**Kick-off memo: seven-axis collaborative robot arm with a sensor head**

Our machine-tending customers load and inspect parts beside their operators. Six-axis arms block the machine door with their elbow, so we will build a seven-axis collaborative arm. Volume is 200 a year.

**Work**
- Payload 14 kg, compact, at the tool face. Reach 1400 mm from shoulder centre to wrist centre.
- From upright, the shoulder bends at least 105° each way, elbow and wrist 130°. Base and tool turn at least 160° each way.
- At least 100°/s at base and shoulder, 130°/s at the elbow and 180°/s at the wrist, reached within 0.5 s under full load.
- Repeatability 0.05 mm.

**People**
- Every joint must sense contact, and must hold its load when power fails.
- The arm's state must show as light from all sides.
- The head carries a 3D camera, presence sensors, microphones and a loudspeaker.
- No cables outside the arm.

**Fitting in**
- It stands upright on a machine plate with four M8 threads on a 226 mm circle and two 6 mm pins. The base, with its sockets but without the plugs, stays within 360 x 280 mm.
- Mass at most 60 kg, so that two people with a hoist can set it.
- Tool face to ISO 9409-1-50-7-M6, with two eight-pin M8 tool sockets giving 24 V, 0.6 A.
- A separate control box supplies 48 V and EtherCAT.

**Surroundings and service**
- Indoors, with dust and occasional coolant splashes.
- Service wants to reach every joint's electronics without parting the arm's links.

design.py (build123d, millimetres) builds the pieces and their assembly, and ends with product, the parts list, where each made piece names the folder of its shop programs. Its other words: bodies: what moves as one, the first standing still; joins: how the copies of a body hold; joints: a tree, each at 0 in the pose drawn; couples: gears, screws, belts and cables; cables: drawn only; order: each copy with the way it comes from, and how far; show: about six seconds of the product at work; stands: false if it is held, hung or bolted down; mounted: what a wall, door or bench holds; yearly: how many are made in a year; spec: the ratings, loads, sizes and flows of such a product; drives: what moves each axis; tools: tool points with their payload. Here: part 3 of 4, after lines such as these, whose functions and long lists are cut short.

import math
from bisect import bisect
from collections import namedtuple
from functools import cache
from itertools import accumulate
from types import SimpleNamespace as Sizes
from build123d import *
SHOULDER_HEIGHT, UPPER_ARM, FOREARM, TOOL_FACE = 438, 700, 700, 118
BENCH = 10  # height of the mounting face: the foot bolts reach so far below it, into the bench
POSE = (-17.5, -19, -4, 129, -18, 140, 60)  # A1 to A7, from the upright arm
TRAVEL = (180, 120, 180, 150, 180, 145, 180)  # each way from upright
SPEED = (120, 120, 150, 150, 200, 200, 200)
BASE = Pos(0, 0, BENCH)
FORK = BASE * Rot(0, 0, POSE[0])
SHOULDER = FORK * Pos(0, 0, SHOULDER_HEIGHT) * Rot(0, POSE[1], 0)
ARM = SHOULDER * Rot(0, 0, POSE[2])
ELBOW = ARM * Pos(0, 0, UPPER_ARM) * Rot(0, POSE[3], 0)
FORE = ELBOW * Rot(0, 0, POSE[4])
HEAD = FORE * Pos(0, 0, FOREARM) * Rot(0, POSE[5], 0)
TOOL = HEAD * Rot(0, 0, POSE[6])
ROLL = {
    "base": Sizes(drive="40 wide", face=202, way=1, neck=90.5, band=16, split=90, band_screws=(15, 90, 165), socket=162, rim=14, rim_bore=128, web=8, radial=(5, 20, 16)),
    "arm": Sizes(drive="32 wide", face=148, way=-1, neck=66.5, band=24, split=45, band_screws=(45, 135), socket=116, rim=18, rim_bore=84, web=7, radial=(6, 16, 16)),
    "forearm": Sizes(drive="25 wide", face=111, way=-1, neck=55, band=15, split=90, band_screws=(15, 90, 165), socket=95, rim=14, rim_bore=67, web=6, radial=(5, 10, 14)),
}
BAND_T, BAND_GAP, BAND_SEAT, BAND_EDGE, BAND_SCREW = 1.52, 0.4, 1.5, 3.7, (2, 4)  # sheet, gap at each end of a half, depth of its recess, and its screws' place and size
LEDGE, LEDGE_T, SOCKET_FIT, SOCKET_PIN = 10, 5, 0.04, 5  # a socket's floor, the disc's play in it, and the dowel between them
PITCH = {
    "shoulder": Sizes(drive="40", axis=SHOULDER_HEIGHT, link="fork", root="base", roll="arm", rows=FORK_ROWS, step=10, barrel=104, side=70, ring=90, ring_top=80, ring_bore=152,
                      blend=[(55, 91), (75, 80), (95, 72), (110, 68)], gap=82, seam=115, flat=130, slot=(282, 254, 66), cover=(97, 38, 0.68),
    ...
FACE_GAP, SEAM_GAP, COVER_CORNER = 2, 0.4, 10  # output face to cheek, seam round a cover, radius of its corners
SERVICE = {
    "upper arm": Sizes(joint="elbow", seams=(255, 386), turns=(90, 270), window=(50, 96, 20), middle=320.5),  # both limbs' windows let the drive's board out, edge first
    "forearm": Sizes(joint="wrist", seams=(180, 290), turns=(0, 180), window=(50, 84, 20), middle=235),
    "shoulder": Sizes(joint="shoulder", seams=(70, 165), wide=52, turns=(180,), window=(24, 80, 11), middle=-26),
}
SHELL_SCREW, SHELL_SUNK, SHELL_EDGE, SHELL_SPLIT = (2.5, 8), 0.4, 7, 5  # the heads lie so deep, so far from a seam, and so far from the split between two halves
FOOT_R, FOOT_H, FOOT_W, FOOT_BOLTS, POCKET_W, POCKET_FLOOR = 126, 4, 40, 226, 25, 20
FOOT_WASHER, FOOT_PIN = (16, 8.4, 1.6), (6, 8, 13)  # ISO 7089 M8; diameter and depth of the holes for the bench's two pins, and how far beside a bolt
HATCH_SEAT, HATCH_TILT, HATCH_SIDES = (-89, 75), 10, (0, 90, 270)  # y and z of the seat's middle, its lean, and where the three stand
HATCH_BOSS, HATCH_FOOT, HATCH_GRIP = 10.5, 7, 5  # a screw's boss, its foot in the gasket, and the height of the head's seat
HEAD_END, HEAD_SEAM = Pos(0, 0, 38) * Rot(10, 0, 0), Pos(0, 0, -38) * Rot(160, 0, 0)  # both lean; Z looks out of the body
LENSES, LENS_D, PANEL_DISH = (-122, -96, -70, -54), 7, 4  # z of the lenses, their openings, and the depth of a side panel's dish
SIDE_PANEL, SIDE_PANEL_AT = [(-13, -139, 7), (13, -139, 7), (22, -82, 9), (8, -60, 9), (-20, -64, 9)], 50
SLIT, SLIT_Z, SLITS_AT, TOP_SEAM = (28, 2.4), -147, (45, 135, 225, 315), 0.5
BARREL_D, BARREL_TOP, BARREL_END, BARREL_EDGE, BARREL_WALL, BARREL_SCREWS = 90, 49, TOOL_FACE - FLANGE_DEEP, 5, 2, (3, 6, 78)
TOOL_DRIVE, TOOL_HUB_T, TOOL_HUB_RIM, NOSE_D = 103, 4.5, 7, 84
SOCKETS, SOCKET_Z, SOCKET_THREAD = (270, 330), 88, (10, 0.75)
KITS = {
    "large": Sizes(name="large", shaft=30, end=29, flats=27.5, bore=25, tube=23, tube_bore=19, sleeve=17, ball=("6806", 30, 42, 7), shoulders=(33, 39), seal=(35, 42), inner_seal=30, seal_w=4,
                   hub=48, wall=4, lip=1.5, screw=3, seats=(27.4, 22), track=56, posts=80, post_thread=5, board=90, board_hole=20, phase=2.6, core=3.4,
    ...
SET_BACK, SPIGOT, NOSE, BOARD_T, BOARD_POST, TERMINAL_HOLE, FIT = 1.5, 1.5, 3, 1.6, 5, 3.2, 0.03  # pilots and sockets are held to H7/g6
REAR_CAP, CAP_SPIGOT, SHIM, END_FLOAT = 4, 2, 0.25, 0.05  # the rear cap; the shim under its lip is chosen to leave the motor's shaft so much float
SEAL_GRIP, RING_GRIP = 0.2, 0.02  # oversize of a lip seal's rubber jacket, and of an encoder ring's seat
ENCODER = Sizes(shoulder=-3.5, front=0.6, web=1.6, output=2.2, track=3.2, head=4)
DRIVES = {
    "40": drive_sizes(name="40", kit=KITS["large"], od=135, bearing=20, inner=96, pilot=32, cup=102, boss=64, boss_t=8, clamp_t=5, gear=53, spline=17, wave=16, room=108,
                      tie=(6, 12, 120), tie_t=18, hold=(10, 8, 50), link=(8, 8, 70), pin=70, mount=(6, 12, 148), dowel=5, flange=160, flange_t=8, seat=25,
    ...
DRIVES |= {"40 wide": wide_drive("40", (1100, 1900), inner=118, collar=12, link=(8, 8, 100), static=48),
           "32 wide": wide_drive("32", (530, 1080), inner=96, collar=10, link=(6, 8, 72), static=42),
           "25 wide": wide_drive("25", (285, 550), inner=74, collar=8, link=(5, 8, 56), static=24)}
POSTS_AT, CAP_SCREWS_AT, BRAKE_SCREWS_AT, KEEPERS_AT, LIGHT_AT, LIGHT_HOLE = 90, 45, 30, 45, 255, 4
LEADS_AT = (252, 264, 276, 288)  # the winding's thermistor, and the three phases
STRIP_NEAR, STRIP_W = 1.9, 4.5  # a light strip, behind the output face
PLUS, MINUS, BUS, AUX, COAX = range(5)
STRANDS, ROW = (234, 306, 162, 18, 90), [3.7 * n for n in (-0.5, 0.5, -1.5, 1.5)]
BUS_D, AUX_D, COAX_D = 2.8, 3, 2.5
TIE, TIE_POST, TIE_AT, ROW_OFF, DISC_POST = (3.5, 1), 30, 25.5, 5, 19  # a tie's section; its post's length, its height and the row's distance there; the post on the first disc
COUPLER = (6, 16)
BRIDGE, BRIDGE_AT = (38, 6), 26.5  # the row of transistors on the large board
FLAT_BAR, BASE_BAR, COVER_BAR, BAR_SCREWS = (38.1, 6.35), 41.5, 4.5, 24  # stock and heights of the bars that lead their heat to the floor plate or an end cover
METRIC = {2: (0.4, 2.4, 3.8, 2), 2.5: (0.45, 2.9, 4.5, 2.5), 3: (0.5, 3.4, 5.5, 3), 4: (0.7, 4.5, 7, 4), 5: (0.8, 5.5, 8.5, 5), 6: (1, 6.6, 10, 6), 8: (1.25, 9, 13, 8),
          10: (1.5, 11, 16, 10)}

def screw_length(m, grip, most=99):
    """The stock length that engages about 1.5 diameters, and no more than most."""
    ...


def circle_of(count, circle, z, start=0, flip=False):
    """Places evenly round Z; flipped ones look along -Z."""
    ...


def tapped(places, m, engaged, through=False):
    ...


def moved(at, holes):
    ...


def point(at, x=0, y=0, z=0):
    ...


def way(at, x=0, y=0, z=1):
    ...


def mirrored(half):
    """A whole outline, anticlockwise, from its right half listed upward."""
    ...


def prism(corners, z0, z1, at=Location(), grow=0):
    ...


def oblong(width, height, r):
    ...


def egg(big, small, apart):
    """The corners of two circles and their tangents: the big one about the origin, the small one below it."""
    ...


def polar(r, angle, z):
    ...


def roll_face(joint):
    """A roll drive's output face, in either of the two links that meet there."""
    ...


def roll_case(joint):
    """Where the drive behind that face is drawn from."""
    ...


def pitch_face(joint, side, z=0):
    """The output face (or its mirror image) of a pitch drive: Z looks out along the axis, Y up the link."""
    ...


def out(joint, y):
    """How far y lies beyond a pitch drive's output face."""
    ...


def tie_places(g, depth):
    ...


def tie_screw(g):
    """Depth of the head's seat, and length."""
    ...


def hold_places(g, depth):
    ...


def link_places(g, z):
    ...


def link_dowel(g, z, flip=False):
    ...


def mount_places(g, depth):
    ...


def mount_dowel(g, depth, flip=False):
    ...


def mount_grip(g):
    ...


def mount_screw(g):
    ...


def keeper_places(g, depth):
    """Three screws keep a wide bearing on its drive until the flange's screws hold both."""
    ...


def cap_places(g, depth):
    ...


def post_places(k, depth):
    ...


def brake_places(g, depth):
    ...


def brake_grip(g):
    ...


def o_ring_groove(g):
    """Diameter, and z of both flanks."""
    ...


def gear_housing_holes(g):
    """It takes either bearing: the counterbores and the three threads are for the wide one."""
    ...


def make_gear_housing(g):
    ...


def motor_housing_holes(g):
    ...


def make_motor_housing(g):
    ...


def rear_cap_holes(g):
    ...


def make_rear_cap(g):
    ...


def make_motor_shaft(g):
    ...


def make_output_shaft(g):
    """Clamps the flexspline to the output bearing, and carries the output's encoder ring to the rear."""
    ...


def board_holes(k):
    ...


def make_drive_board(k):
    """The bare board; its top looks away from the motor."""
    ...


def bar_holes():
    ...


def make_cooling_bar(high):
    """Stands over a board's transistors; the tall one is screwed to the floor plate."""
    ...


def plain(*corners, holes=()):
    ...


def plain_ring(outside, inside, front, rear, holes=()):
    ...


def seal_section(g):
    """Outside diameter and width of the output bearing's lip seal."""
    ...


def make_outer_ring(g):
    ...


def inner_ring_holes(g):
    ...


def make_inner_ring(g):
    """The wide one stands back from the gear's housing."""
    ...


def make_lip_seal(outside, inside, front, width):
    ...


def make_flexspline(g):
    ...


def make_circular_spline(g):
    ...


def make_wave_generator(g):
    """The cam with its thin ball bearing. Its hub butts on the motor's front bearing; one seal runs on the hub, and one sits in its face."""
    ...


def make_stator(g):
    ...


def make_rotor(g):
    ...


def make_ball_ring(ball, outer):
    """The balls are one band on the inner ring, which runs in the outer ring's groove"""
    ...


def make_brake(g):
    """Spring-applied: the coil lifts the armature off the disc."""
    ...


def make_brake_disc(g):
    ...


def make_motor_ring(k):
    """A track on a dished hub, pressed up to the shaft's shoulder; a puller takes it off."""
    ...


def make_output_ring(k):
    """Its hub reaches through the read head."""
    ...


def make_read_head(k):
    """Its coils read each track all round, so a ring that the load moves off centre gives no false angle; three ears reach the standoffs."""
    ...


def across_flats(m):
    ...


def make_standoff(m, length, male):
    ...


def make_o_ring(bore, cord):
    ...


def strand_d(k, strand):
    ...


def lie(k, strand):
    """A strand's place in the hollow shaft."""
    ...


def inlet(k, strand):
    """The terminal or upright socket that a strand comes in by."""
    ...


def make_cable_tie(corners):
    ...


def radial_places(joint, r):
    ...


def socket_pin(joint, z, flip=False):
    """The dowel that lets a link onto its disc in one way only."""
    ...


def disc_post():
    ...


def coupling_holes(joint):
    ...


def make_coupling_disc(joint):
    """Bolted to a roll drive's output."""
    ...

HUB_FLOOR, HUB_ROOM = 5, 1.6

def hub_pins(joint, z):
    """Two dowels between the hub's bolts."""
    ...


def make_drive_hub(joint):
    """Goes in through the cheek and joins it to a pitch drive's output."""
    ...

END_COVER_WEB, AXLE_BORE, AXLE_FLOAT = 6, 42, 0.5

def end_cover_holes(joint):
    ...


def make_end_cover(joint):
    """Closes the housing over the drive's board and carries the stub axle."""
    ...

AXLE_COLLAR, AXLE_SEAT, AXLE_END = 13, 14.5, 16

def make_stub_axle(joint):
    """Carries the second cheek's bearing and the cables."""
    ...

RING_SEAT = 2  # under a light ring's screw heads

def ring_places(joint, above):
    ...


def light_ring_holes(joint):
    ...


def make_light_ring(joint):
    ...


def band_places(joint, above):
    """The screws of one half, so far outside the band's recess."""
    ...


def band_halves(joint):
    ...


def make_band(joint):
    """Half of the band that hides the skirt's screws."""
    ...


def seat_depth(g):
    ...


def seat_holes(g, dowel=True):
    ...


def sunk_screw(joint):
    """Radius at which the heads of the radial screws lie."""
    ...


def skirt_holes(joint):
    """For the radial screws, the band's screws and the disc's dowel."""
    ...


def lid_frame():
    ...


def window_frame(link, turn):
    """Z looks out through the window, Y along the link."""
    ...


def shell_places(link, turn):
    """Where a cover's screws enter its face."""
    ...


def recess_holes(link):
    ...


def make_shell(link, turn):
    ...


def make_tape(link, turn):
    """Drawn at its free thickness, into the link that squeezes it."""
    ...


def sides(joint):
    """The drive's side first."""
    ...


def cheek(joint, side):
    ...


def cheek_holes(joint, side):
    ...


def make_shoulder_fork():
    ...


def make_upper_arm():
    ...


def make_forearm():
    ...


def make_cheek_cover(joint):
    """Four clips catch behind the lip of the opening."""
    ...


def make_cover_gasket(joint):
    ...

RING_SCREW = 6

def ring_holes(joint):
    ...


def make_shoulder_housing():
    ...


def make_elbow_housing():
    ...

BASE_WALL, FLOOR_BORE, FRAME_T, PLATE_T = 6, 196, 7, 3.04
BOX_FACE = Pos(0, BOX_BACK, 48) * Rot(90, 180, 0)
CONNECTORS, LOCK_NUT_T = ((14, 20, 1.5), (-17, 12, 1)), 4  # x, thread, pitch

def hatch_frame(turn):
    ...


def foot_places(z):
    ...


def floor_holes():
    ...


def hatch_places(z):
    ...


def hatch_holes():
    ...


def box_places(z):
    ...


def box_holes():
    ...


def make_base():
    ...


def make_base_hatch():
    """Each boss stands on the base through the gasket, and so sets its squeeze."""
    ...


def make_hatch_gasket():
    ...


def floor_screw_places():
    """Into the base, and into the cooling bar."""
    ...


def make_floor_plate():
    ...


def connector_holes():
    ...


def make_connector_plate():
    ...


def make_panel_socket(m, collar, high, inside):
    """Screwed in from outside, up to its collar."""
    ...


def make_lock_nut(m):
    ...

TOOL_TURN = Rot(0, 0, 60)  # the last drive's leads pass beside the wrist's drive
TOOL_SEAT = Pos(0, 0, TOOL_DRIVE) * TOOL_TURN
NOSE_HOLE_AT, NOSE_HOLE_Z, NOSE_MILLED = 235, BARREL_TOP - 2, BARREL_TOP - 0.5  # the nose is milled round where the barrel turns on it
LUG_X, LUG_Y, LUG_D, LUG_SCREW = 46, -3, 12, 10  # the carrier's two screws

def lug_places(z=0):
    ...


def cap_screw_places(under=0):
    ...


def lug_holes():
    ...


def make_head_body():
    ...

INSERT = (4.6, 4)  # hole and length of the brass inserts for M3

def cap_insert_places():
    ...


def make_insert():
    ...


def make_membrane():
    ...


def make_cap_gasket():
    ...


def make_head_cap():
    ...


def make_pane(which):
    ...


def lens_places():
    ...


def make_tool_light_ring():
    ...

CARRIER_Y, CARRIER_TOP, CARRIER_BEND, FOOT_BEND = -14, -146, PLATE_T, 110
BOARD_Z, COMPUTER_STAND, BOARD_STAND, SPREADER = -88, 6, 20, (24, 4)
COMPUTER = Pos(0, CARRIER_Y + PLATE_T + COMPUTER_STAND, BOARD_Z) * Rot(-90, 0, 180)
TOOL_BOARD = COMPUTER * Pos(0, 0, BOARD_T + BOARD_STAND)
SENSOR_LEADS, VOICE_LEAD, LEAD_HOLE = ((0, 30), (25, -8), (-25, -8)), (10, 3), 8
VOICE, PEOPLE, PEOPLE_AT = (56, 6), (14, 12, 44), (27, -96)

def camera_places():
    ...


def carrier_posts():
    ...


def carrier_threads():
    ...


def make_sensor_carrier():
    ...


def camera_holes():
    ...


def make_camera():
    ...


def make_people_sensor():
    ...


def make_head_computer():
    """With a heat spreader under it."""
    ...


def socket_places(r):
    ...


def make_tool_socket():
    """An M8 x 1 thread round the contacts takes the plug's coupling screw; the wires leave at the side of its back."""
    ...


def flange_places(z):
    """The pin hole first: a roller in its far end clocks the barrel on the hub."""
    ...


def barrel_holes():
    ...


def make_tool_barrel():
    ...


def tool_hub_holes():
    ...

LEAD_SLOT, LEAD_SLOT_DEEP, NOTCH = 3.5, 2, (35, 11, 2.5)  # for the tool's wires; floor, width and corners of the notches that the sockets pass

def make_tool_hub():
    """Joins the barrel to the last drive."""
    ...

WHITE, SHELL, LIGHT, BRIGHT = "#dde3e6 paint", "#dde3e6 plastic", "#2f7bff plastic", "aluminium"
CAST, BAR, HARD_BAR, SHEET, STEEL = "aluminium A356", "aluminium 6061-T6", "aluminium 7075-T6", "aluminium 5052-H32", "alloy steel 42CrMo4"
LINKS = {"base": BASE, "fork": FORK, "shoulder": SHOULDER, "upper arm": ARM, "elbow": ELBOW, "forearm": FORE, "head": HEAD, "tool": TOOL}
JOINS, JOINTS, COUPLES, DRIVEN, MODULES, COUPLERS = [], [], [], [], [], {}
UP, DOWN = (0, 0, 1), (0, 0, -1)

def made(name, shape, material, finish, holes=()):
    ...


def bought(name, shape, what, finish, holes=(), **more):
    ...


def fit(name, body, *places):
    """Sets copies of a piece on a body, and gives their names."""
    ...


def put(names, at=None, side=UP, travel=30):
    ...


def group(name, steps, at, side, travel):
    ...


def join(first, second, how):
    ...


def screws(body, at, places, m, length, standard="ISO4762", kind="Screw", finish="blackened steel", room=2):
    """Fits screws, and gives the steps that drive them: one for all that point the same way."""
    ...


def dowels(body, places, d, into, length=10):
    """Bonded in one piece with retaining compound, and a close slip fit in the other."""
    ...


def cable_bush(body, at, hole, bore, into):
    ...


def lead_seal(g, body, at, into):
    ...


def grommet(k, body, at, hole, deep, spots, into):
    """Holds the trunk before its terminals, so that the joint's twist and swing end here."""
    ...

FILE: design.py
def cable_tie(name, corners, body, at, round_what):
    tie = fit(bought(name, lambda: make_cable_tie(corners), f"cable tie {TIE[0]} wide", "black plastic", material="PA6", flexible=True), body, at)
    join(tie, round_what, "tie")
    return [{"put": tie, "in_place": "tied"}]


def tie_post(k, body, at):
    """A standoff, and the tie that holds the row of four strands to it."""
    steps, corner, end = standoffs(body, at, [Pos()], k.screw, TIE_POST), across_flats(k.screw) / math.sqrt(3), ROW[-1] + 2
    loop = mirrored([(end, -ROW_OFF - 2, 1.5), (end, 2 - ROW_OFF, 1.5), (2, corner, 1)])
    return steps + cable_tie(f"Cable tie {k.name}", loop, body, at * Pos(0, 0, TIE_AT), steps[0]["put"])


def coupler(where, body, at, side):
    """The coaxial cable parts here."""
    d, long = COUPLER
    name = bought("Coax coupler", lambda: plain((0, 0), (d, 0, 0.5), (d, -long, 0.5), (0, -long)), "in-line coaxial plug and jack with a lock, 50 ohm", "brass", material="brass")
    COUPLERS[where] = body, at
    return put(fit(name, body, at), at, side, 15)


def gap_pad(sizes, body, at, onto):
    """Drawn at its free thickness."""
    name = bought("Gap pad {}x{}x{}".format(*sizes), lambda: prism(oblong(*sizes[:2], 0), 0, sizes[2]), "thermal gap pad, 5 W/mK", "grey rubber", material="silicone")
    pad = fit(name, body, at)
    join(pad, onto, "glue")
    return put(pad, at, UP, 10)


def cooling_bar(name, high, module, at):
    """The bar, and the pad that reaches from it to the module's board."""
    gap = point(module.board.inverse() * at, 0, 0, high)[2] - BOARD_T
    bar = fit(made(name, lambda: make_cooling_bar(high), BAR, BRIGHT, bar_holes() if high == BASE_BAR else ()), module.body, at)
    return bar, put(bar, at, UP, 10) + gap_pad((*BRIDGE, math.ceil(2 * gap) / 2), module.body, at * Pos(0, 0, high), bar)


def standoffs(body, at, places, m, length, male=5, travel=10):
    name = bought(f"Standoff M{m}x{length}", lambda: make_standoff(m, length, male), f"hexagon standoff M{m} x {length}, male and female", "brass", material="brass",
                  threads=[{"male": True, "d": m, "pitch": METRIC[m][0], "from": [0, 0, 0], "to": [0, 0, -male]},
                           {"male": False, "d": m, "pitch": METRIC[m][0], "from": [0, 0, length], "to": [0, 0, length - min(length - 0.6, 7)]}])
    return put(fit(name, body, *(at * p for p in places)), at * places[0], UP, travel)

def inserts(into, places):
    name, steps = bought("Insert M3", make_insert, f"knurled heat-set insert M3 x {INSERT[1]}", "brass", tapped([Pos()], 3, INSERT[1], True), material="brass"), []
    for at in places:
        insert = fit(name, "head", HEAD * at)
        join(insert, into, "press")
        steps += put(insert, HEAD * at, UP, 10)
    return steps


def ball_bearing(ball, at, outer_body, inner_body):
    what = f"BEARING {ball[0]} 2RS, {ball[1]} x {ball[2]} x {ball[3]}"
    outer = bought(f"Bearing {ball[0]} outer ring", lambda: make_ball_ring(ball, True), what, "steel", material="bearing steel 100Cr6")
    inner = bought(f"Bearing {ball[0]} inner ring", lambda: make_ball_ring(ball, False), what, "steel", material="bearing steel 100Cr6")
    return fit(outer, outer_body, at), fit(inner, inner_body, at)


def o_ring(g, body, at):
    bore = o_ring_groove(g)[0]
    name = bought(f"O-ring {g.name}", lambda: make_o_ring(bore, 1.5), f"ORING {bore}x1.5", "black rubber", material="rubber NBR")
    return [{"put": fit(name, body, at * Pos(0, 0, -g.seat - 3)), "in_place": "opened"}]


def drive_board(k, body, at):
    return fit(made(f"Drive board {k.name}", lambda: make_drive_board(k), "FR4", "green"), body, at)


def build_drive(axis, g, case, case_body, output, output_body):
    """One joint module. case and output: its output face, as a place on either link."""
    k, b, n, spin, name = g.kit, g.brake, g.name, f"A{axis} rotor", f"A{axis}"
    size = n + " wide" * bool(g.collar)
    bearing = f"crossed roller bearing {g.pilot} x {g.od} x {g.front + g.bearing}, with bolt holes" + (f" in a collar, C0 {g.static} kN" if g.collar else "")
    gear = f"strain wave reducer set, size {n}, {g.ratio}:1"
    motor = f"frameless torque motor {g.motor} mm, 48 V, {g.torque} N m, with a thermistor"
    brake, brake_size = f"spring-applied brake {b.d} mm, 48 V, {b.torque} N m", f"{b.d}x{b.width}"
    seal, seal_w = seal_section(g)
    turned, back = case * Rot(0, 0, g.turn), Pos(0, 0, -g.brake_end)
    rear = turned * Pos(0, 0, -g.cap_end)

    def lip_seal(title, inside, outside, front, width, body, at):
        return fit(bought(title, lambda: make_lip_seal(outside + SEAL_GRIP, inside, front, width), f"radial lip seal {inside} x {outside} x {width}", "black rubber", material="rubber NBR"), body, at)

    outer = fit(bought(f"Output bearing {size} outer ring", lambda: make_outer_ring(g), bearing, "steel", grams=g.grams[0]), case_body, case)
    inner = fit(bought(f"Output bearing {size} inner ring", lambda: make_inner_ring(g), bearing, "steel", inner_ring_holes(g), grams=g.grams[1]), output_body, output)
    lip = lip_seal(f"Output seal {size}", g.inner, seal, SET_BACK - g.front, seal_w, case_body, case)
    front = fit(made(f"Gear housing {n}", lambda: make_gear_housing(g), BAR, BRIGHT, gear_housing_holes(g)), case_body, case)
    flex = fit(bought(f"Flexspline {n}", lambda: make_flexspline(g), gear, "steel", grams=round(0.13 * g.grams[2])), output_body, output)
    spline = fit(bought(f"Circular spline {n}", lambda: make_circular_spline(g), gear, "blackened steel", grams=round(0.44 * g.grams[2])), case_body, case)
    wave = fit(bought(f"Wave generator {n}", lambda: make_wave_generator(g), gear, "steel", grams=round(0.43 * g.grams[2])), spin, case)
    hollow = fit(made(f"Output shaft {n}", lambda: make_output_shaft(g), STEEL, "steel"), output_body, output)
    sleeve = fit(bought(f"Cable sleeve {n}", lambda: plain_ring(k.tube_bore - 0.06, k.sleeve, g.bearing - NOSE, g.tube_end), f"nylon tube {k.tube_bore} x {k.sleeve}",
                        "white plastic", material="PA6"), output_body, output)
    housing = fit(made(f"Motor housing {n}", lambda: make_motor_housing(g), BAR, BRIGHT, motor_housing_holes(g)), case_body, case)
    stator = fit(bought(f"Stator {n}", lambda: make_stator(g), motor, "copper", grams=round((1 - g.rotor_share) * g.grams[3])), case_body, case)
    rotor = fit(bought(f"Rotor {n}", lambda: make_rotor(g), motor, "dark grey paint", grams=round(g.rotor_share * g.grams[3])), spin, case)
    shaft = fit(made(f"Motor shaft {n}", lambda: make_motor_shaft(g), STEEL, "steel"), spin, case)
    shaft_seal = lip_seal(f"Shaft seal {k.name}", *k.seal, 0, k.seal_w, case_body, case * Pos(0, 0, -g.gear_end))
    tube_seal = lip_seal(f"Inner seal {k.name}", k.tube, k.inner_seal, 0, k.seal_w, spin, case * Pos(0, 0, -g.wave_face))
    ball_1, ball_2 = (ball_bearing(k.ball, case * Pos(0, 0, -depth), case_body, spin) for depth in (g.front_ball, g.rear_ball))
    shim = fit(bought(f"Shim {k.name}", lambda: plain_ring(k.ball[2] - 0.2, k.shoulders[1], 0, SHIM), f"shim for ball bearings of {k.ball[2]} mm", "steel", material="spring steel"),
               case_body, case * Pos(0, 0, k.lip - g.cap_end - END_FLOAT))
    cap = fit(made(f"Rear cap {n}", lambda: make_rear_cap(g), BAR, BRIGHT, rear_cap_holes(g)), case_body, turned)
    magnet = fit(bought(f"Brake {brake_size}", lambda: make_brake(g), brake, "zinc steel", grams=b.grams), case_body, rear)
    disc = fit(bought(f"Brake disc {brake_size}", lambda: make_brake_disc(g), brake, "blackened steel", material="steel C45"), spin, case * Pos(0, 0, -g.cap_end))
    fast = fit(bought(f"Motor encoder ring {k.name}", lambda: make_motor_ring(k), f"inductive encoder ring {k.track} mm", "blackened steel", material="stainless steel 430"), spin, case * back)
    slow = fit(bought(f"Output encoder ring {k.name}", lambda: make_output_ring(k), f"absolute inductive encoder ring {k.track - 12} mm", "blackened steel",
                      material="stainless steel 430"), output_body, output * back)
    head = fit(bought(f"Encoder read head {k.name}", lambda: make_read_head(k), f"two-track inductive read head for {k.track} mm rings, 5 V", "green", material="FR4"),
               case_body, turned * Pos(0, 0, -g.head))
    for first, second, how in ((lip, outer, "press"), (shaft_seal, housing, "press"), (tube_seal, wave, "press"), (sleeve, hollow, "glue"), (stator, housing, "glue"), (rotor, shaft, "glue"),
                               (wave, shaft, "glue"), (ball_1[1], shaft, "press"), (ball_2[1], shaft, "press"), (fast, shaft, "press"), (slow, hollow, "press")):
        join(first, second, how)

    far = g.tube_end + 10
    rotor_steps = put(shaft) + put(rotor, case, UP, 60) + put(ball_1[0] + ball_1[1], case, UP, 30) + put(ball_2[0] + ball_2[1], case, DOWN, 35)
    output_steps = (put(outer + inner) + put(lip, case, UP, 10) + put(flex, case, DOWN, 10) + put(hollow, case, DOWN, 70) + put(sleeve, case, DOWN, far)
                    + screws(output_body, output, hold_places(g, g.clamp_face), g.hold[0], screw_length(g.hold[0], g.boss_t + g.clamp_t, g.bearing - 1)))
    ties = screws(case_body, case, tie_places(g, tie_screw(g)[0]), g.tie[0], tie_screw(g)[1])
    # The motor's encoder ring is pressed on before the gear goes in, while an anvil reaches the shaft's front end.
    steps = (put(housing) + put(stator, case, DOWN, 40) + group(f"{name} shaft", rotor_steps, case, DOWN, 70) + group(f"{name} cap", put(cap) + put(shim, case, UP, 10), case, DOWN, 35)
             + screws(case_body, case, cap_places(g, g.cap_end), k.screw, screw_length(k.screw, REAR_CAP))
             + put(magnet + disc, case, DOWN, 35) + screws(case_body, rear, brake_places(g, brake_grip(g)), b.screws[0], b.screw) + put(fast, case, DOWN, 15)
             + put(shaft_seal, case, UP, 25) + group(f"{name} wave generator", put(wave) + put(tube_seal, case, UP, 10), case, UP, 25)
             + put(spline, case, UP, 25) + put(front, case, UP, 25) + ([] if g.rear_mount else o_ring(g, case_body, case)))
    geared = group(f"{name} output", output_steps, case, UP, far)
    if g.collar:
        steps += ties + geared + screws(case_body, case, keeper_places(g, g.seat - mount_grip(g)), g.mount[0], screw_length(g.mount[0], g.collar, g.flange_t - 0.5))
    else:
        steps += geared + ties
    steps += put(slow, case, DOWN, 10) + standoffs(case_body, turned, post_places(k, g.cap_end), k.screw, b.width + ENCODER.head, k.post_thread) + put(head, case, DOWN, 10)
    top, board = g.head + BOARD_T, HEAD * TOOL_BOARD if g.rear_mount else turned * Pos(0, 0, -g.board) * Rot(180, 0, 0)
    MODULES.append(Sizes(g=g, case=case, turned=turned, body=case_body, output_body=output_body, board=board, housing=housing))
    if not g.rear_mount:
        card = drive_board(k, case_body, board)
        steps += standoffs(case_body, turned, post_places(k, top), k.screw, BOARD_POST) + put(card, case, DOWN, 10)
        top = g.board + BOARD_T
    posted = axis in (3, 5)
    steps += screws(case_body, turned, post_places(k, top)[posted:], k.screw, 5)
    if posted:
        steps += tie_post(k, case_body, board * Pos(0, -k.posts / 2, BOARD_T))
    if axis not in (2, 4) and not g.rear_mount:
        steps += grommet(k, case_body, board * Pos(0, 0, BOARD_T), k.board_hole, BOARD_T + 2, [lie(k, s) for s in range(len(STRANDS))], card)

    parent, child = list(LINKS)[axis - 1:axis + 1]
    along, centre = way(LINKS[child], *(UP if axis % 2 else (0, 1, 0))), point(case)
    JOINTS.append({"name": name, "type": "hinge", "on": parent, "moves": child, "at": centre, "axis": along,
                   "range": [-TRAVEL[axis - 1] - POSE[axis - 1], TRAVEL[axis - 1] - POSE[axis - 1]]})
    JOINTS.append({"name": spin, "type": "hinge", "on": case_body, "moves": spin, "at": point(case, 0, 0, -g.stack), "axis": along})
    COUPLES.append({"follows": spin, "drive": name, "ratio": -g.ratio if case_body == parent else g.ratio, "between": wave + flex, "unit": True})
    DRIVEN.append({"joint": name, "by": stator + rotor, "rated": g.rated, "peak": g.peak, "speed": SPEED[axis - 1], "brake": True})
    return steps, outer


def mount_drive(axis, g, link, case, case_body, output, output_body):
    """Dowel, module and flange screws."""
    steps, outer = build_drive(axis, g, case, case_body, output, output_body)
    pin = dowels(case_body, [case * at for at in mount_dowel(g, g.seat + 5)], g.dowel, link)
    return (put(pin, case, UP, 30) + group(f"A{axis} drive", steps, case, UP, g.board + 20)
            + screws(case_body, case, mount_places(g, g.seat - mount_grip(g)), g.mount[0], mount_screw(g))
            + ([] if g.rear_mount else lead_seal(g, case_body, case, outer if g.collar else link))), outer


def light_strip(d, width, body, at, on):
    name = bought(f"Light strip {d}", lambda: plain_ring(d + 2.8, d + 0.1, 0, width), f"RGB LED strip ring {d} mm, 12 V 2 W", "white plastic", grams=round(d * width / 120))
    strip = fit(name, body, at)
    join(strip, on, "glue")
    return put(strip, at, UP, 40)


def light_ring(joint, body, at, link):
    name = {"arm": "Upper arm"}.get(joint, joint.capitalize()) + " light ring"
    ring = fit(made(name, lambda: make_light_ring(joint), "acrylic", LIGHT), body, at)
    if light_ring_holes(joint):
        return put(ring, at, UP, 20) + screws(body, at, ring_places(joint, RING_SEAT), 2, RING_SCREW)
    join(ring, link, "glue")
    return put(ring, at, UP, 20)


def bolt_to_output(name, g, piece, body, output, grip, standard="ISO4762", pin=-4.5, mouth=None, more=()):
    """A disc or hub goes onto the output bearing with its dowel, and a bush where the cables leave its bore."""
    steps = put(piece) + put(dowels(body, [output * at for at in link_dowel(g, pin)], g.dowel, piece), output, DOWN, 12) + list(more)
    if mouth:
        steps += cable_bush(body, output * Pos(0, 0, mouth), g.kit.tube_bore, g.kit.sleeve, piece)
    return group(name, steps, output, UP, 70) + screws(body, output, link_places(g, grip), g.link[0], screw_length(g.link[0], grip, g.bearing - 1), standard)


def roll_drive(axis, joint, link, case_body, output_body):
    """The drive goes into its link, and gets its light and its coupling disc."""
    j, title = ROLL[joint], {"arm": "Upper arm"}.get(joint, joint.capitalize())
    g, face, output = DRIVES[j.drive], LINKS[case_body] * roll_face(joint), LINKS[output_body] * roll_face(joint)
    steps, outer = mount_drive(axis, g, link, LINKS[case_body] * roll_case(joint), case_body, LINKS[output_body] * roll_case(joint), output_body)
    disc = fit(made(f"{title} coupling disc", lambda: make_coupling_disc(joint), HARD_BAR, BRIGHT, coupling_holes(joint)), output_body, output)
    pin = dowels(output_body, [output * at for at in socket_pin(joint, -5)], SOCKET_PIN, disc)
    return (steps + light_strip(g.od, STRIP_W, case_body, face * Pos(0, 0, -STRIP_NEAR), outer) + light_ring(joint, case_body, face, link)
            + bolt_to_output(f"A{axis} coupling", g, disc, output_body, output, j.web, mouth=j.web, more=put(pin, output, UP, 10))
            + (tie_post(g.kit, output_body, output * disc_post()) if joint == "base" else []))


def close_skirt(joint, body):
    """Radial screws, and the band over them."""
    j, title = ROLL[joint], {"arm": "Upper arm"}.get(joint, joint.capitalize())
    steps = screws(body, LINKS[body] * roll_face(joint), radial_places(joint, sunk_screw(joint)), j.radial[0], j.radial[2], "ISO10642")
    for half in (LINKS[body] * at for at in band_halves(joint)):
        steps += put(fit(made(f"{title} band", lambda: make_band(joint), SHEET, "brushed aluminium"), body, half), half, (0, 1, 0), 20)
        steps += screws(body, half, band_places(joint, BAND_T), *BAND_SCREW, "ISO10642")
    return steps


def close_service(link, *names):
    """With one name, both covers are the same piece."""
    turns, steps = SERVICE[link].turns, []
    for turn, name in zip(turns, names * 2):
        drawn = turn if len(names) > 1 else turns[0]
        at = LINKS[link] * Rot(0, 0, turn - drawn)
        shell = fit(made(name, lambda drawn=drawn: make_shell(link, drawn), *(("PA12", WHITE) if link == "shoulder" else ("PC-ABS", SHELL))), link, at)
        tape = fit(bought(f"{name} tape", lambda drawn=drawn: make_tape(link, drawn), "closed-cell foam sealing tape, self-adhesive", "black rubber", material="foam"), link, at)
        join(tape, shell, "glue")
        window = at * window_frame(link, drawn)
        steps += group(f"{name.lower()} {turn}", put(shell) + put(tape, window, DOWN, 10), at * lid_frame() if link == "shoulder" else window, UP, 25 if link == "shoulder" else 75)
        steps += screws(link, at, [place * Pos(0, 0, -SHELL_SUNK) for place in shell_places(link, drawn)], *SHELL_SCREW, "ISO10642")
    return steps


def pitch_drive(axis, joint, link, case_body, output_body):
    """The drive goes into its housing from one side, and the end cover from the other."""
    j, near = PITCH[joint], sides(joint)[0]
    g, case = DRIVES[j.drive], LINKS[case_body] * pitch_face(joint, near)
    steps, outer = mount_drive(axis, g, link, case, case_body, LINKS[output_body] * cheek(joint, near), output_body)
    steps += light_strip(g.od, STRIP_W, case_body, case * Pos(0, 0, -STRIP_NEAR), outer) + light_ring(joint, case_body, case, link)
    if joint == "wrist":
        return steps
    # The tie goes round the motor once the drive is through its register.
    hoop = egg(g.case / 2, g.case / 4, g.case / 4 + g.kit.core + 0.6)
    steps += cable_tie(f"Cable tie {g.name}", hoop, case_body, case * Pos(0, 0, 1 - g.cap_face) * Rot(0, 0, 180), MODULES[-1].housing)
    far = LINKS[case_body] * pitch_face(joint, -near)
    cover = fit(made(f"{joint.capitalize()} end cover", lambda: make_end_cover(joint), BAR, BRIGHT, end_cover_holes(joint)), case_body, far)
    bar, cooling = cooling_bar("Cover cooling bar", COVER_BAR, MODULES[-1], far * Pos(0, -BRIDGE_AT, -END_COVER_WEB) * Rot(0, 180, 0))
    # With heat-conducting epoxy.
    join(bar, cover, "glue")
    return (steps + group(f"{joint} end cover", put(cover) + cooling + o_ring(g, case_body, far), far, UP, 40)
            + screws(case_body, far, mount_places(g, g.seat - g.flange_t), g.mount[0], mount_screw(g)) + lead_seal(g, case_body, far, link)
            + light_strip(g.od, STRIP_W, case_body, far * Pos(0, 0, -STRIP_NEAR), cover) + light_ring(joint, case_body, far, link))


def coupler_height(joint):
    """Over the heads of the hub's screws."""
    return FACE_GAP + PITCH[joint].web + PITCH[joint].hub_t + 15


def close_cheeks(joint, link, body, housed):
    """Hub and stub axle go in from outside, and the covers clip on."""
    j, title, near = PITCH[joint], joint.capitalize(), sides(joint)[0]
    g, at, top = DRIVES[j.drive], LINKS[body] * cheek(joint, near), FACE_GAP + j.web + j.hub_t
    hub = fit(made(f"{title} drive hub", lambda: make_drive_hub(joint), HARD_BAR, BRIGHT), body, at)
    pins = dowels(body, [at * p for p in hub_pins(joint, top - j.pins[1])], j.pins[0], hub, j.pins[1])
    steps = bolt_to_output(f"{joint} hub", g, hub, body, at, top, mouth=HUB_FLOOR, more=put(pins, at, UP, 20))
    steps += screws(body, at, circle_of(*j.bolts[1:], top), j.bolts[0], screw_length(j.bolts[0], j.hub_t, j.web - 1))
    if joint != "wrist":
        far = LINKS[housed] * pitch_face(joint, -near)
        axle = fit(made(f"{title} stub axle", lambda: make_stub_axle(joint), HARD_BAR, BRIGHT), housed, far)
        outer, inner = ball_bearing(j.support, far * Pos(0, 0, AXLE_COLLAR), body, housed)
        # A low-strength retaining compound, which a puller parts; the outer ring slides in its cheek.
        join(inner, axle, "glue")
        held = grommet(g.kit, housed, far * Pos(0, 0, AXLE_END) * Rot(0, 0, 180), AXLE_BORE, 8, [inlet(g.kit, s) for s in range(COAX)], axle)
        steps += group(f"{joint} axle", put(axle) + put(outer + inner, far, DOWN, 20) + held, far, UP, 70)
        steps += screws(housed, far, circle_of(*j.axle[1:], AXLE_SEAT), j.axle[0], screw_length(j.axle[0], AXLE_SEAT, END_COVER_WEB))
        steps += coupler(joint, body, at * Pos(0, -46, coupler_height(joint)) * Rot(-90, 0, 0), (0, -1, 0))
    for side in sides(joint):
        at = LINKS[body] * cheek(joint, side)
        cover = fit(made(f"{title} cover", lambda: make_cheek_cover(joint), "PC-ABS", SHELL), body, at)
        gasket = fit(made(f"{title} gasket", lambda: make_cover_gasket(joint), "foam", "black rubber"), body, at * Pos(0, 0, out(joint, j.seam)))
        join(gasket, link, "glue")
        join(cover, link, "snap")
        steps += put(gasket, at, UP, 20) + put(cover, at, UP, 25)
    return steps


def root_threads(joint):
    return moved(roll_case(joint), seat_holes(DRIVES[ROLL[joint].drive]))


def build_base():
    holes = root_threads("base") + floor_holes() + moved(BOX_FACE, box_holes()) + [h for turn in HATCH_SIDES for h in moved(hatch_frame(turn), hatch_holes())]
    box = BASE * BOX_FACE
    base = fit(made("Base", make_base, CAST, WHITE, holes), "base", BASE)
    steps = put(base) + roll_drive(1, "base", base, "base", "fork")
    plate = fit(made("Connector plate", make_connector_plate, SHEET, BRIGHT, connector_holes()), "base", box)
    panel = put(plate)
    for (x, m, pitch), name, what, sizes in zip(CONNECTORS, ("Arm socket", "Camera socket"), ("M23 hybrid panel socket, 48 V 30 A with EtherCAT and three control poles", "M12 coaxial panel socket"),
                                                ((27, 20, 10), (16, 14, 10))):
        bought(name, lambda m=m, sizes=sizes: make_panel_socket(m, *sizes), what, "chrome", grams=round(m ** 3 / 130),
               threads=[{"male": True, "d": m, "pitch": pitch, "from": [0, 0, 0], "to": [0, 0, -sizes[2]]}])
        nut = bought(f"Lock nut M{m}", lambda m=m: make_lock_nut(m), f"panel lock nut M{m} x {pitch}", "chrome", material="brass",
                     threads=[{"male": False, "d": m, "pitch": pitch, "from": [0, 0, 0], "to": [0, 0, -LOCK_NUT_T]}])
        panel += put(fit(name, "base", box * Pos(x, 0, PLATE_T)), box, UP, 15) + put(fit(nut, "base", box * Pos(x, 0, 0)), box, DOWN, 10)
    steps += group("sockets", panel, box, UP, 15) + screws("base", box, box_places(PLATE_T), 4, 10)
    for at in (BASE * hatch_frame(turn) for turn in HATCH_SIDES):
        gasket = fit(made("Hatch gasket", make_hatch_gasket, "foam", "black rubber"), "base", at)
        hatch = fit(made("Base hatch", make_base_hatch, "PC-ABS", SHELL), "base", at)
        join(gasket, base, "glue")
        steps += put(gasket, at, UP, 40) + put(hatch, at, UP, 45) + screws("base", at, hatch_places(HATCH_GRIP), 3, 10, room=12)
    round_rim, under_bar = floor_screw_places()
    floor = put(fit(made("Floor plate", make_floor_plate, SHEET, BRIGHT), "base", BASE))
    floor += cooling_bar("Base cooling bar", BASE_BAR, MODULES[-1], BASE * Pos(0, -BRIDGE_AT, FOOT_H))[1] + screws("base", BASE, under_bar, 3, 8, "ISO10642")
    steps += group("floor", floor, BASE, DOWN, 50) + screws("base", BASE, round_rim, 3, 8, "ISO10642")
    washer = bought("Foot washer", lambda: plain_ring(*FOOT_WASHER[:2], -FOOT_WASHER[2], 0), "ISO7089 M8", "steel")
    steps += put(fit(washer, "base", *(BASE * at for at in foot_places(POCKET_FLOOR - FOOT_WASHER[2]))), BASE, UP, 200)
    return steps + screws("base", BASE, foot_places(POCKET_FLOOR), 8, POCKET_FLOOR + BENCH, kind="Foot bolt", finish="steel", room=200)


def build_head():
    g, wrist = DRIVES["20"], pitch_face("wrist", 1)
    holes = moved(wrist, seat_holes(DRIVES["25"])) + moved(TOOL_SEAT, seat_holes(g)) + lug_holes()
    body = fit(made("Head body", make_head_body, CAST, WHITE, holes), "head", HEAD)
    output = TOOL * TOOL_SEAT
    steps = put(body) + pitch_drive(6, "wrist", body, "head", "forearm")
    ring = fit(made("Tool light ring", make_tool_light_ring, "resin", LIGHT), "head", HEAD)
    join(ring, body, "glue")
    steps += put(ring, HEAD, UP, 40) + light_strip(NOSE_D, 2.6, "head", HEAD * Pos(0, 0, BARREL_TOP - 0.6), body)
    steps += mount_drive(7, g, body, HEAD * TOOL_SEAT, "head", output, "tool")[0]
    hub = fit(made("Tool hub", make_tool_hub, STEEL, "zinc steel", tool_hub_holes()), "tool", output)
    roller = fit(bought("Roller 6x6", lambda: plain((0, 0), (6, 0, 0.4), (6, -6, 0.4), (0, -6)), "cylindrical roller 6 x 6, DIN 5402", "steel", material="bearing steel 100Cr6"),
                 "tool", output * flange_places(TOOL_HUB_T - 3)[0])
    join(roller, hub, "glue")
    steps += bolt_to_output("tool hub", g, hub, "tool", output, TOOL_HUB_T, "ISO10642", TOOL_HUB_T - 10, more=put(roller, output, UP, 10))
    turned = TOOL * TOOL_TURN
    barrel = put(fit(made("Tool barrel", make_tool_barrel, BAR, "brushed aluminium", barrel_holes()), "tool", turned))
    bought("Tool socket", make_tool_socket, "M8 panel socket, 8 pins, A-coded, IEC 61076-2-104", "blackened steel", material="brass",
           threads=[{"male": True, "d": SOCKET_THREAD[0], "pitch": SOCKET_THREAD[1], "from": [0, 0, 0], "to": [0, 0, -5]}])
    for at in socket_places(BARREL_D / 2):
        barrel += put(fit("Tool socket", "tool", turned * at), turned * at, UP, 12)
    return steps + group("barrel", barrel, TOOL, UP, 70) + screws("tool", turned, circle_of(*BARREL_SCREWS[1:], BARREL_END - 3), 3, 8), body


def close_head(body):
    """The carrier and the cap go on when the wrist's leads are through."""
    k = KITS["small"]
    carrier = fit(made("Sensor carrier", make_sensor_carrier, SHEET, BRIGHT, carrier_threads()), "head", HEAD)
    camera = fit(bought("Camera", make_camera, "stereo 3D camera module, 5 V 3 W", "black plastic", camera_holes(), grams=70), "head", HEAD)
    people = fit(bought("People sensor", make_people_sensor, "radar presence sensor module, 5 V 1 W", "black plastic", grams=12), "head",
                 *(HEAD * Pos(side * PEOPLE_AT[0], CARRIER_Y, PEOPLE_AT[1]) for side in (1, -1)))
    voice = fit(bought("Voice module", lambda: plain_ring(VOICE[0], 0, 0, VOICE[1]), "microphone array with loudspeaker, 5 V 2 W", "black plastic", grams=25),
                "head", HEAD * Pos(0, 0, CARRIER_TOP))
    join(people + voice, carrier, "glue")
    posts = [h.at for h in board_holes(k)]
    computer = fit(bought("Head computer", make_head_computer, "sensor and tool I/O module, 48 V 5 W of its own, with outputs of 5 V 2 A and 24 V 0.6 A", "green", grams=50), "head", HEAD * COMPUTER)
    sensors = (put(carrier) + put(camera, HEAD, (0, -1, 0), 10) + screws("head", HEAD, camera_places(), 3, 8) + put(people, HEAD, (0, -1, 0), 10) + put(voice, HEAD, DOWN, 10)
               + standoffs("head", HEAD, carrier_posts(), k.screw, COMPUTER_STAND, 3)
               + gap_pad((SPREADER[0], SPREADER[0], COMPUTER_STAND - SPREADER[1] + 0.5), "head", HEAD * COMPUTER * Pos(0, 0, -COMPUTER_STAND), carrier)
               + put(computer, HEAD, (0, 1, 0), 50) + standoffs("head", HEAD * COMPUTER, posts, k.screw, BOARD_STAND, travel=30)
               + put(drive_board(k, "head", HEAD * TOOL_BOARD), HEAD, (0, 1, 0), 30) + screws("head", HEAD * TOOL_BOARD, posts, k.screw, 5))
    steps = group("sensors", sensors, HEAD, DOWN, 40) + screws("head", HEAD, lug_places(PLATE_T), 4, LUG_SCREW, room=90)

    gasket = fit(made("Head gasket", make_cap_gasket, "foam", "black rubber"), "head", HEAD * HEAD_SEAM)
    join(gasket, body, "glue")
    cap = fit(made("Head cap", make_head_cap, "PA12", WHITE), "head", HEAD)
    glazing = put(cap) + inserts(cap, cap_insert_places())
    bought("Vent membrane", make_membrane, "watertight acoustic vent membrane on a self-adhesive polyester backing", "black plastic", material="PET", flexible=True)
    for at in (HEAD * Rot(0, 0, a) for a in SLITS_AT):
        membrane = fit("Vent membrane", "head", at)
        join(membrane, cap, "glue")
        glazing += put(membrane, at, (0, 1, 1), 10)
    for which, name in ((0, "Camera window"), (-1, "Left side panel"), (1, "Right side panel")):
        pane = fit(made(name, lambda which=which: make_pane(which), "resin", "#0c0d10 plastic"), "head", HEAD)
        join(pane, cap, "glue")
        glazing += put(pane, HEAD * Rot(0, 0, which * SIDE_PANEL_AT), (0, -1, 0), 10)
        if not which:
            glass = fit(bought("Lens glass", lambda: plain_ring(LENS_D, 0, 0, 2), f"glass window {LENS_D} x 2", "clear", material="glass"), "head", *(HEAD * at for at in lens_places()))
            join(glass, pane, "glue")
            glazing += put(glass, HEAD, (0, -1, 0), 10)
    return steps + put(gasket, HEAD, DOWN, 130) + group("cap", glazing, HEAD, DOWN, 150) + screws("head", HEAD, cap_screw_places(0.2), 3, 8, "ISO10642")


def cheek_threads(joint):
    return moved(cheek(joint, sides(joint)[0]), cheek_holes(joint, sides(joint)[0]))


def housing_threads(joint):
    g = DRIVES[PITCH[joint].drive]
    return [h for side in sides(joint) for h in moved(pitch_face(joint, side), seat_holes(g) + ring_holes(joint))] + skirt_holes(PITCH[joint].roll)


def window_coupler(module):
    return coupler(module.body, module.body, module.board * Pos(0, module.g.kit.board / 6, 26), (0, 1, 0))

def build_arm():
    """From the base out; the forearm is built aside with the housing that it stands on. The shells go on last, over the connected leads."""
    steps = build_base()
    fork = fit(made("Shoulder fork", make_shoulder_fork, CAST, WHITE, cheek_threads("shoulder") + skirt_holes("base")), "fork", FORK)
    steps += put(fork, FORK, UP, 40) + close_skirt("base", "fork")

    shoulder = fit(made("Shoulder housing", make_shoulder_housing, CAST, WHITE, housing_threads("shoulder") + recess_holes("shoulder")), "shoulder", SHOULDER)
    aside = put(shoulder) + pitch_drive(2, "shoulder", shoulder, "shoulder", "fork") + close_service("shoulder", "Shoulder lid")
    steps += group("shoulder", aside, FORK, UP, 200) + close_cheeks("shoulder", fork, "fork", "shoulder")

    arm = fit(made("Upper arm", make_upper_arm, CAST, WHITE, root_threads("arm") + cheek_threads("elbow") + recess_holes("upper arm")), "upper arm", ARM)
    steps += group("upper arm", put(arm) + roll_drive(3, "arm", arm, "upper arm", "shoulder"), ARM, UP, 40) + close_skirt("arm", "shoulder") + window_coupler(MODULES[-1])

    elbow = fit(made("Elbow housing", make_elbow_housing, CAST, WHITE, housing_threads("elbow")), "elbow", ELBOW)
    aside = put(elbow) + pitch_drive(4, "elbow", elbow, "elbow", "upper arm")
    fore = fit(made("Forearm", make_forearm, CAST, WHITE, root_threads("forearm") + cheek_threads("wrist") + recess_holes("forearm")), "forearm", FORE)
    aside += group("forearm", put(fore) + roll_drive(5, "forearm", fore, "forearm", "elbow"), FORE, UP, 40) + close_skirt("forearm", "elbow") + window_coupler(MODULES[-1])
    steps += group("elbow", aside, ARM, (1, 0, 0), 160) + close_cheeks("elbow", arm, "upper arm", "elbow")

    aside, head = build_head()
    steps += group("head", aside, FORE, (0, -1, 0), 40) + close_cheeks("wrist", fore, "forearm", "head") + close_head(head)
    return steps + close_service("upper arm", "Upper arm shell") + close_service("forearm", "Front forearm shell", "Rear forearm shell")


ORDER = build_arm()

# ================================================================ cables
# A way is a list of corners (body, point); the cable is bent round each at three diameters or more.
# The trunk parts at every board, and the coaxial cable at four couplers. Power and motor leads end in ring lugs, which pass a hollow shaft or a rear cap one by one; the others
# end in latching plugs. They are connected through the floor, the service windows, the cheeks and the open head. Lugs and plugs are not drawn, and the order lists no cables

CABLES = []
WIRE_D, FLAT_D, TOOL_LEAD_D, USB_D = 0.8, 0.8, 1.6, 3.5
LUG, LYING, UPRIGHT, MOUTH = 4, 2.8, (4, 4, 4.3, 6.8), 3.5  # heights of a lug, of a lying socket's mouth and of each strand's inlet; a mouth or a lug's barrel, from the part's middle
COLOURS = ("red plastic", "black plastic", "green plastic", "violet plastic", "grey plastic")


def on(body, at, *corners):
    return [(body, (at * Pos(*c)).position) for c in corners]


def cable(d, finish, corners):
    spots, through = [p for _, p in corners], []
    legs = [b - a for a, b in zip(spots, spots[1:])]
    mark = lambda body, p, leg: through.append([body, [round(v, 2) for v in p], [round(v, 4) for v in leg.normalized()]])
    mark(*corners[0], legs[0])
    for (body, p), before, after in zip(corners[1:], legs, legs[1:]):
        reach = max(3.1 * d * math.tan(math.radians(before.get_angle(after)) / 2), min(2 * d, 0.3 * before.length, 0.3 * after.length))
        mark(body, p - before.normalized() * reach, before)
        mark(body, p + after.normalized() * reach, after)
    mark(*corners[-1], legs[-1])
    CABLES.append({"d": d, "finish": finish, "through": through})


def wires(count, finish, corners):
    """So many wires side by side."""
    legs = [(b - a).normalized() for (_, a), (_, b) in zip(corners, corners[1:])]
    first = legs[0].cross(legs[1]).normalized() * (0.52 * WIRE_D / math.sin(math.pi / count))
    for i in range(count):
        beside, laid = first.rotate(Axis((0, 0, 0), legs[0]), 360 * i / count), []
        for (body, p), before, after in zip(corners, legs[:1] + legs, legs + legs[-1:]):
            mitre = beside - before * (beside.dot(after) / (1 + before.dot(after)))
            laid.append((body, p + mitre))
            beside = mitre - after * mitre.dot(after)
        cable(WIRE_D, finish, laid)


def top_of(m):
    """The top face of a module's board."""
    return m.board * Pos(0, 0, BOARD_T)


def through_shaft(m, strand, outside):
    """From so far before the output face to just under the board: it twists in the sleeve."""
    x, y = lie(m.g.kit, strand)
    return on(m.output_body, m.turned, (x, -y, m.g.front + outside)) + on(m.body, top_of(m), (x, y, -BOARD_T - 8))


def into_plug(m, strand, high):
    """Down into an upright socket, or onto a terminal by an angled lug."""
    return on(m.body, top_of(m), (*inlet(m.g.kit, strand), high), (*inlet(m.g.kit, strand), UPRIGHT[strand]))


def turned_back(m, strand, high=34):
    """From the grommet, in a loop back to the strand's inlet."""
    k = m.g.kit
    start, end = Vector(lie(k, strand)), Vector(inlet(k, strand))
    far = start + (end - start).normalized() * (8.8 * strand_d(k, strand))
    return on(m.body, top_of(m), (start.X, start.Y, high), (far.X, far.Y, high), (end.X, end.Y, UPRIGHT[strand]))


def outlet(m, strand):
    """x, y and height at which a strand leaves the board, lying toward -y."""
    plugs = m.g.kit.plugs
    x, y, *_ = (*plugs.power, plugs.bus_on, plugs.aux_on)[strand]
    return x, y - MOUTH, LUG if strand < BUS else LYING


def over_edge(m, strand, down=15.5):
    x, y, z = outlet(m, strand)
    edge = min(-math.sqrt((m.g.kit.board / 2 + 4.9) ** 2 - x * x), y - 9.5)
    return on(m.body, top_of(m), (x, y, z), (x, edge, z), (x, edge, -down))


def past_post(body, at, strand):
    return on(body, at, (ROW[strand], -ROW_OFF, TIE_AT - 4), (ROW[strand], -ROW_OFF, TIE_POST + 12))


def up_post(m, strand):
    """From the board to the tie on its post."""
    (x, y, z), post = outlet(m, strand), -m.g.kit.posts / 2
    return on(m.body, top_of(m), (x, y, z), (x, min(post - ROW_OFF, y - 11), z)) + past_post(m.body, top_of(m) * Pos(0, post), strand)


def along_motor(m, strand):
    """Under the tie round a pitch drive's motor, toward the housing's neck."""
    g, x = m.g, ROW[strand]
    y = math.sqrt((g.case / 2 + g.kit.core / 2 + 0.1) ** 2 - x * x)
    return on(m.body, m.case, (x, y, -g.cap_end - 3), (x, y, 12 - g.cap_face))


def up_fork(strand):
    """With a loop for the strands that swing round the shoulder's axis."""
    side, x, loop = (-1, 0, 0) if strand == COAX else (1, 1.3 * ROW[strand], 40)
    return on("fork", FORK, (x, side * 72, 250), (x, side * 102, 292), (x + loop, side * 103, 345), *[(x, side * 112, SHOULDER_HEIGHT - 40)] * (side > 0))


def up_arm(strand):
    """With a loop for the strands that swing round the elbow's axis."""
    side, x, loop = (-1, 0, 0) if strand == COAX else (1, 1.3 * ROW[strand], 28)
    return on("upper arm", ARM, (x + loop, side * 25, 400), (x - loop / 2, side * 54, 500), (x + loop, side * 88, 575), (x, side * 97, UPPER_ARM - 74))


def up_forearm(strand):
    x = 9.25 if strand == COAX else ROW[strand]
    return on("forearm", FORE, (x, 0, 310), (x, 36, 430), (x, 84, 560), (x, 93.5, 633), (x, 103, FOREARM - 40))


def from_box(x):
    return on("base", BASE * BOX_FACE, (x, 0, PLATE_T - 10), (x, 0, -50))


def lay_trunk():
    a1, a2, a3, a4, a5, a6, a7 = MODULES
    computer, post = HEAD * COMPUTER * Pos(0, 0, BOARD_T), FORK * roll_face("base") * disc_post()
    for s in (PLUS, MINUS, BUS, AUX):
        lay = lambda m, corners: cable(strand_d(m.g.kit, s), COLOURS[s], corners)
        (x, y, z), (shaft_x, shaft_y) = outlet(a1, s), lie(a1.g.kit, s)
        # On the first board the power comes in lying, and goes on upright.
        if s < BUS:
            arriving, leaving = on("base", top_of(a1), (x, -70, z), (x, y, z)), turned_back(a1, s)[::-1]
        else:
            arriving = on("base", top_of(a1), (1.6 * x, -50, 22)) + into_plug(a1, s, 22)
            leaving = on("base", top_of(a1), (x, y, z), (x, y - 10, z), (x, y - 10, 39), (shaft_x, shaft_y, 39))
        lay(a1, from_box(CONNECTORS[0][0] - ROW[s]) + arriving)
        lay(a2, leaving + through_shaft(a1, s, 14)[::-1] + past_post("fork", post, s) + up_fork(s) + into_plug(a2, s, 46))
        for pitch, roll in ((a2, a3), (a4, a5)):
            lay(roll, over_edge(pitch, s) + along_motor(pitch, s) + through_shaft(roll, s, 32) + turned_back(roll, s))
        lay(a4, up_post(a3, s) + up_arm(s) + into_plug(a4, s, 50))
        lay(a6, up_post(a5, s) + up_forearm(s) + through_shaft(a6, s, 31) + turned_back(a6, s))
        lane, high = 19 + ROW[s], 22 - ROW[s] / 2
        lay(a7, over_edge(a6, s, 20 + ROW[s] / 2) + on("head", HEAD, (lane, 6 + ROW[s], -46), (lane, point(TOOL_BOARD, 0, 0, BOARD_T + high)[1], -49)) + into_plug(a7, s, high))
        if s != PLUS:
            lay(a7, over_edge(a7, s, 15) + on("head", computer, (outlet(a7, s)[0], -24, 0)))


def lay_coax():
    """From the base's second socket to the head's computer, from coupler to coupler."""
    a1, a2, a3, a4, a5, a6, _ = MODULES
    into = lambda where: on(*COUPLERS[where], (0, 0, -9), (0, 0, 0))
    out_of = lambda where: on(*COUPLERS[where], (0, 0, COUPLER[1]), (0, 0, COUPLER[1] + 9))
    lay = lambda corners: cable(COAX_D, COLOURS[COAX], corners)
    lay(from_box(CONNECTORS[1][0]) + on("base", top_of(a1), (0, -60, 39), (*lie(a1.g.kit, COAX), 39)) + through_shaft(a1, COAX, 44)[::-1] + up_fork(COAX) + into("shoulder"))
    for joint, pitch, roll, onward in (("shoulder", a2, a3, up_arm(COAX) + into("elbow")), ("elbow", a4, a5, up_forearm(COAX))):
        g, rim, j = pitch.g, pitch.g.kit.board / 2 + 4, PITCH[joint]
        gap = (g.cap_end + 2 * (j.gap - FACE_GAP) - g.seat - seat_depth(g)) / 2
        lay(out_of(joint) + through_shaft(pitch, COAX, coupler_height(joint)) + on(pitch.body, top_of(pitch), (*lie(g.kit, COAX), 4.6), polar(rim, 228, 4.6), polar(rim, 228, -14))
            + on(pitch.body, pitch.case, polar((g.case + g.register) / 4, 125, -gap), polar(g.register / 2 + 5, 116, 20 - gap))
            + through_shaft(roll, COAX, 32) + on(roll.body, top_of(roll), (*lie(roll.g.kit, COAX), 5)) + into(roll.body))
        if roll is a5:
            onward += (through_shaft(a6, COAX, 31) + on("head", top_of(a6), (*lie(a6.g.kit, COAX), 12)) + on("head", HEAD, (-22, -23, -34), (-22, 4, -36))
                       + on("head", HEAD * COMPUTER, (16, 28, 9), (14, 20, BOARD_T)))
        lay(out_of(roll.body) + onward)


def under_plug(m, name, drop):
    """Up into a socket on the board's underside."""
    x, y = getattr(m.g.kit.plugs, name)
    return on(m.body, m.board, (x, y, -UPRIGHT[BUS] - drop), (x, y, -UPRIGHT[BUS]))


def round_edge(m, x, y, turn, high):
    """From under the board round its edge, to a lug or a lying socket that looks outward."""
    at, r = top_of(m) * Pos(x, y) * Rot(0, 0, turn), m.g.kit.board / 2 + m.g.kit.phase + 1.5
    across, along, _ = point(Rot(0, 0, -turn), x, y)
    edge = -math.sqrt(r * r - across * across) - along
    return on(m.body, at, (0, edge, -9), (0, edge, high), (0, -MOUTH, high))


def light_lead(m, at):
    """From a strip through the flange and the link's seat."""
    g = m.g
    return on(m.body, at, polar(g.od / 2 + 1, LIGHT_AT - 6, g.front - STRIP_NEAR - STRIP_W - 0.3), polar(g.mount[2] / 2, LIGHT_AT, mount_grip(g) - g.seat + 2.5))


def from_winding(m, angle, behind):
    g = m.g
    return on(m.body, m.turned, polar(g.lead, angle, CAP_SPIGOT + 0.5 - g.cap_face), polar(g.lead, angle, -g.cap_end - behind))


def lay_leads(m, far=None):
    """Motor, thermistor, brake, encoders and light of a drive that carries its board."""
    g, k, r = m.g, m.g.kit, m.g.mount[2] / 2
    angle = lambda name: -math.degrees(math.atan2(*getattr(k.plugs, name)[::-1]))
    for hole, (x, y) in zip(LEADS_AT[1:], k.plugs.phases):
        cable(k.phase, "orange plastic", from_winding(m, hole, 5) + round_edge(m, x, y, 180, LUG))
    wires(2, "white plastic", from_winding(m, LEADS_AT[0], 4) + under_plug(m, "sensor", 6))
    middle = g.cap_end + g.brake.width / 2
    wires(2, "black plastic", on(m.body, m.turned, polar(g.brake.d / 2, angle("brake") + 5, -middle)) + under_plug(m, "brake", g.board - middle - UPRIGHT[BUS]))
    cable(FLAT_D, "white plastic", on(m.body, m.turned, polar(k.track / 2 + 2, angle("encoder") + 12, -g.head - BOARD_T / 2)) + under_plug(m, "encoder", 3.5))
    under, behind, beside = g.seat + seat_depth(g), g.gear_end + g.tie_t + 3, g.case / 2 + 2.5
    way_in = [polar(r, LIGHT_AT, -under - 3.5), *(polar(g.od / 2 + 2, LIGHT_AT, -z) for z in (under + 11, behind))] if k.name == "large" else [polar(r, LIGHT_AT, -max(behind, under + 5))]
    wires(3, "blue plastic", light_lead(m, m.case) + on(m.body, m.case, *way_in, polar(beside, LIGHT_AT - 8 + g.turn / 9, -g.cap_end - 3)) + round_edge(m, *k.plugs.lights[0], LYING))
    if far:
        bow = -under - 6
        wires(3, "blue plastic", light_lead(m, far) + on(m.body, far, polar(r, LIGHT_AT, bow), polar(beside, LIGHT_AT - 10, bow), polar(beside - 1, LIGHT_AT - 10, bow + 7))
              + round_edge(m, *k.plugs.lights[1], LYING))


def lay_head():
    """The last drive's leads pass the wrist's drive to their board; the computer feeds the sensors and the tool's sockets."""
    m, computer = MODULES[-1], HEAD * COMPUTER
    g, k = m.g, m.g.kit
    past = lambda y: on("head", HEAD, (-43, y, 12), (-43, y, -16), (-27, y + 4, -37))
    for n, (hole, (x, y)) in enumerate(zip(LEADS_AT[1:], k.plugs.phases)):
        cable(k.phase, "orange plastic", from_winding(m, hole, 17) + past(18 - 2 * n) + on("head", top_of(m), (x, y + 20 - 2 * n, LUG), (x, y + MOUTH, LUG)))
    wires(2, "white plastic", from_winding(m, LEADS_AT[0], 15) + past(20)[:2] + on("head", HEAD, (-27, 12, -40)) + under_plug(m, "sensor", 4))
    wires(2, "black plastic", on("head", m.turned, polar(g.brake.d / 2, 300, -g.cap_end - 4), polar(26, 300, -g.cap_end - 4), polar(26, 300, -g.head - 10)) + past(6) + under_plug(m, "brake", 5))
    cable(FLAT_D, "white plastic", on("head", m.turned, polar(k.track / 2 + 2, 308, -g.head - BOARD_T / 2), polar(26, 308, -g.head - BOARD_T / 2), polar(26, 308, -g.head - 11))
          + past(4) + under_plug(m, "encoder", 3.5))
    nose = lambda r, z: polar(r, NOSE_HOLE_AT, z - TOOL_DRIVE)
    wires(3, "blue plastic", on("head", m.case, nose(NOSE_D / 2, NOSE_HOLE_Z), nose(27, NOSE_HOLE_Z), nose(27, 28)) + on("head", HEAD, (43, -18, 14), (45, 12, -16), (30, 18, -40))
          + round_edge(m, *k.plugs.lights[0], LYING))
    for x, y in SENSOR_LEADS:
        cable(USB_D, "grey plastic", on("head", computer, (x, y, 0), (x, y, -COMPUTER_STAND - PLATE_T)))
    cable(USB_D, "grey plastic", on("head", HEAD, (*VOICE_LEAD, BOARD_Z - 15), (*VOICE_LEAD, CARRIER_TOP)))
    # The tool's two leads are potted with silicone in the hub's grooves once the barrel is on, which is not drawn
    for n, angle in enumerate(SOCKETS):
        groove, r, y = TOOL_HUB_T - LEAD_SLOT_DEEP / 2, NOTCH[0] + 5.5, 2 * n - 1
        cable(TOOL_LEAD_D, "grey plastic", on("head", computer, (3 * n, 22, BOARD_T), (3 * n, 22, 8 + 2 * n))
              + on("head", HEAD, (-24, y, -39), (-42, y, -14), (-42, y, 10), (-22, y, 31), (0, y, 31))
              + on("tool", TOOL * TOOL_SEAT, polar(1, angle, groove), polar(r, angle, groove), polar(r - 2, angle, SOCKET_Z + 3.5 - TOOL_DRIVE)))


lay_trunk()
lay_coax()
for module, joint in zip(MODULES[:-1], (None, "shoulder", None, "elbow", None, None)):
    lay_leads(module, joint and LINKS[module.body] * pitch_face(joint, 1))
lay_head()
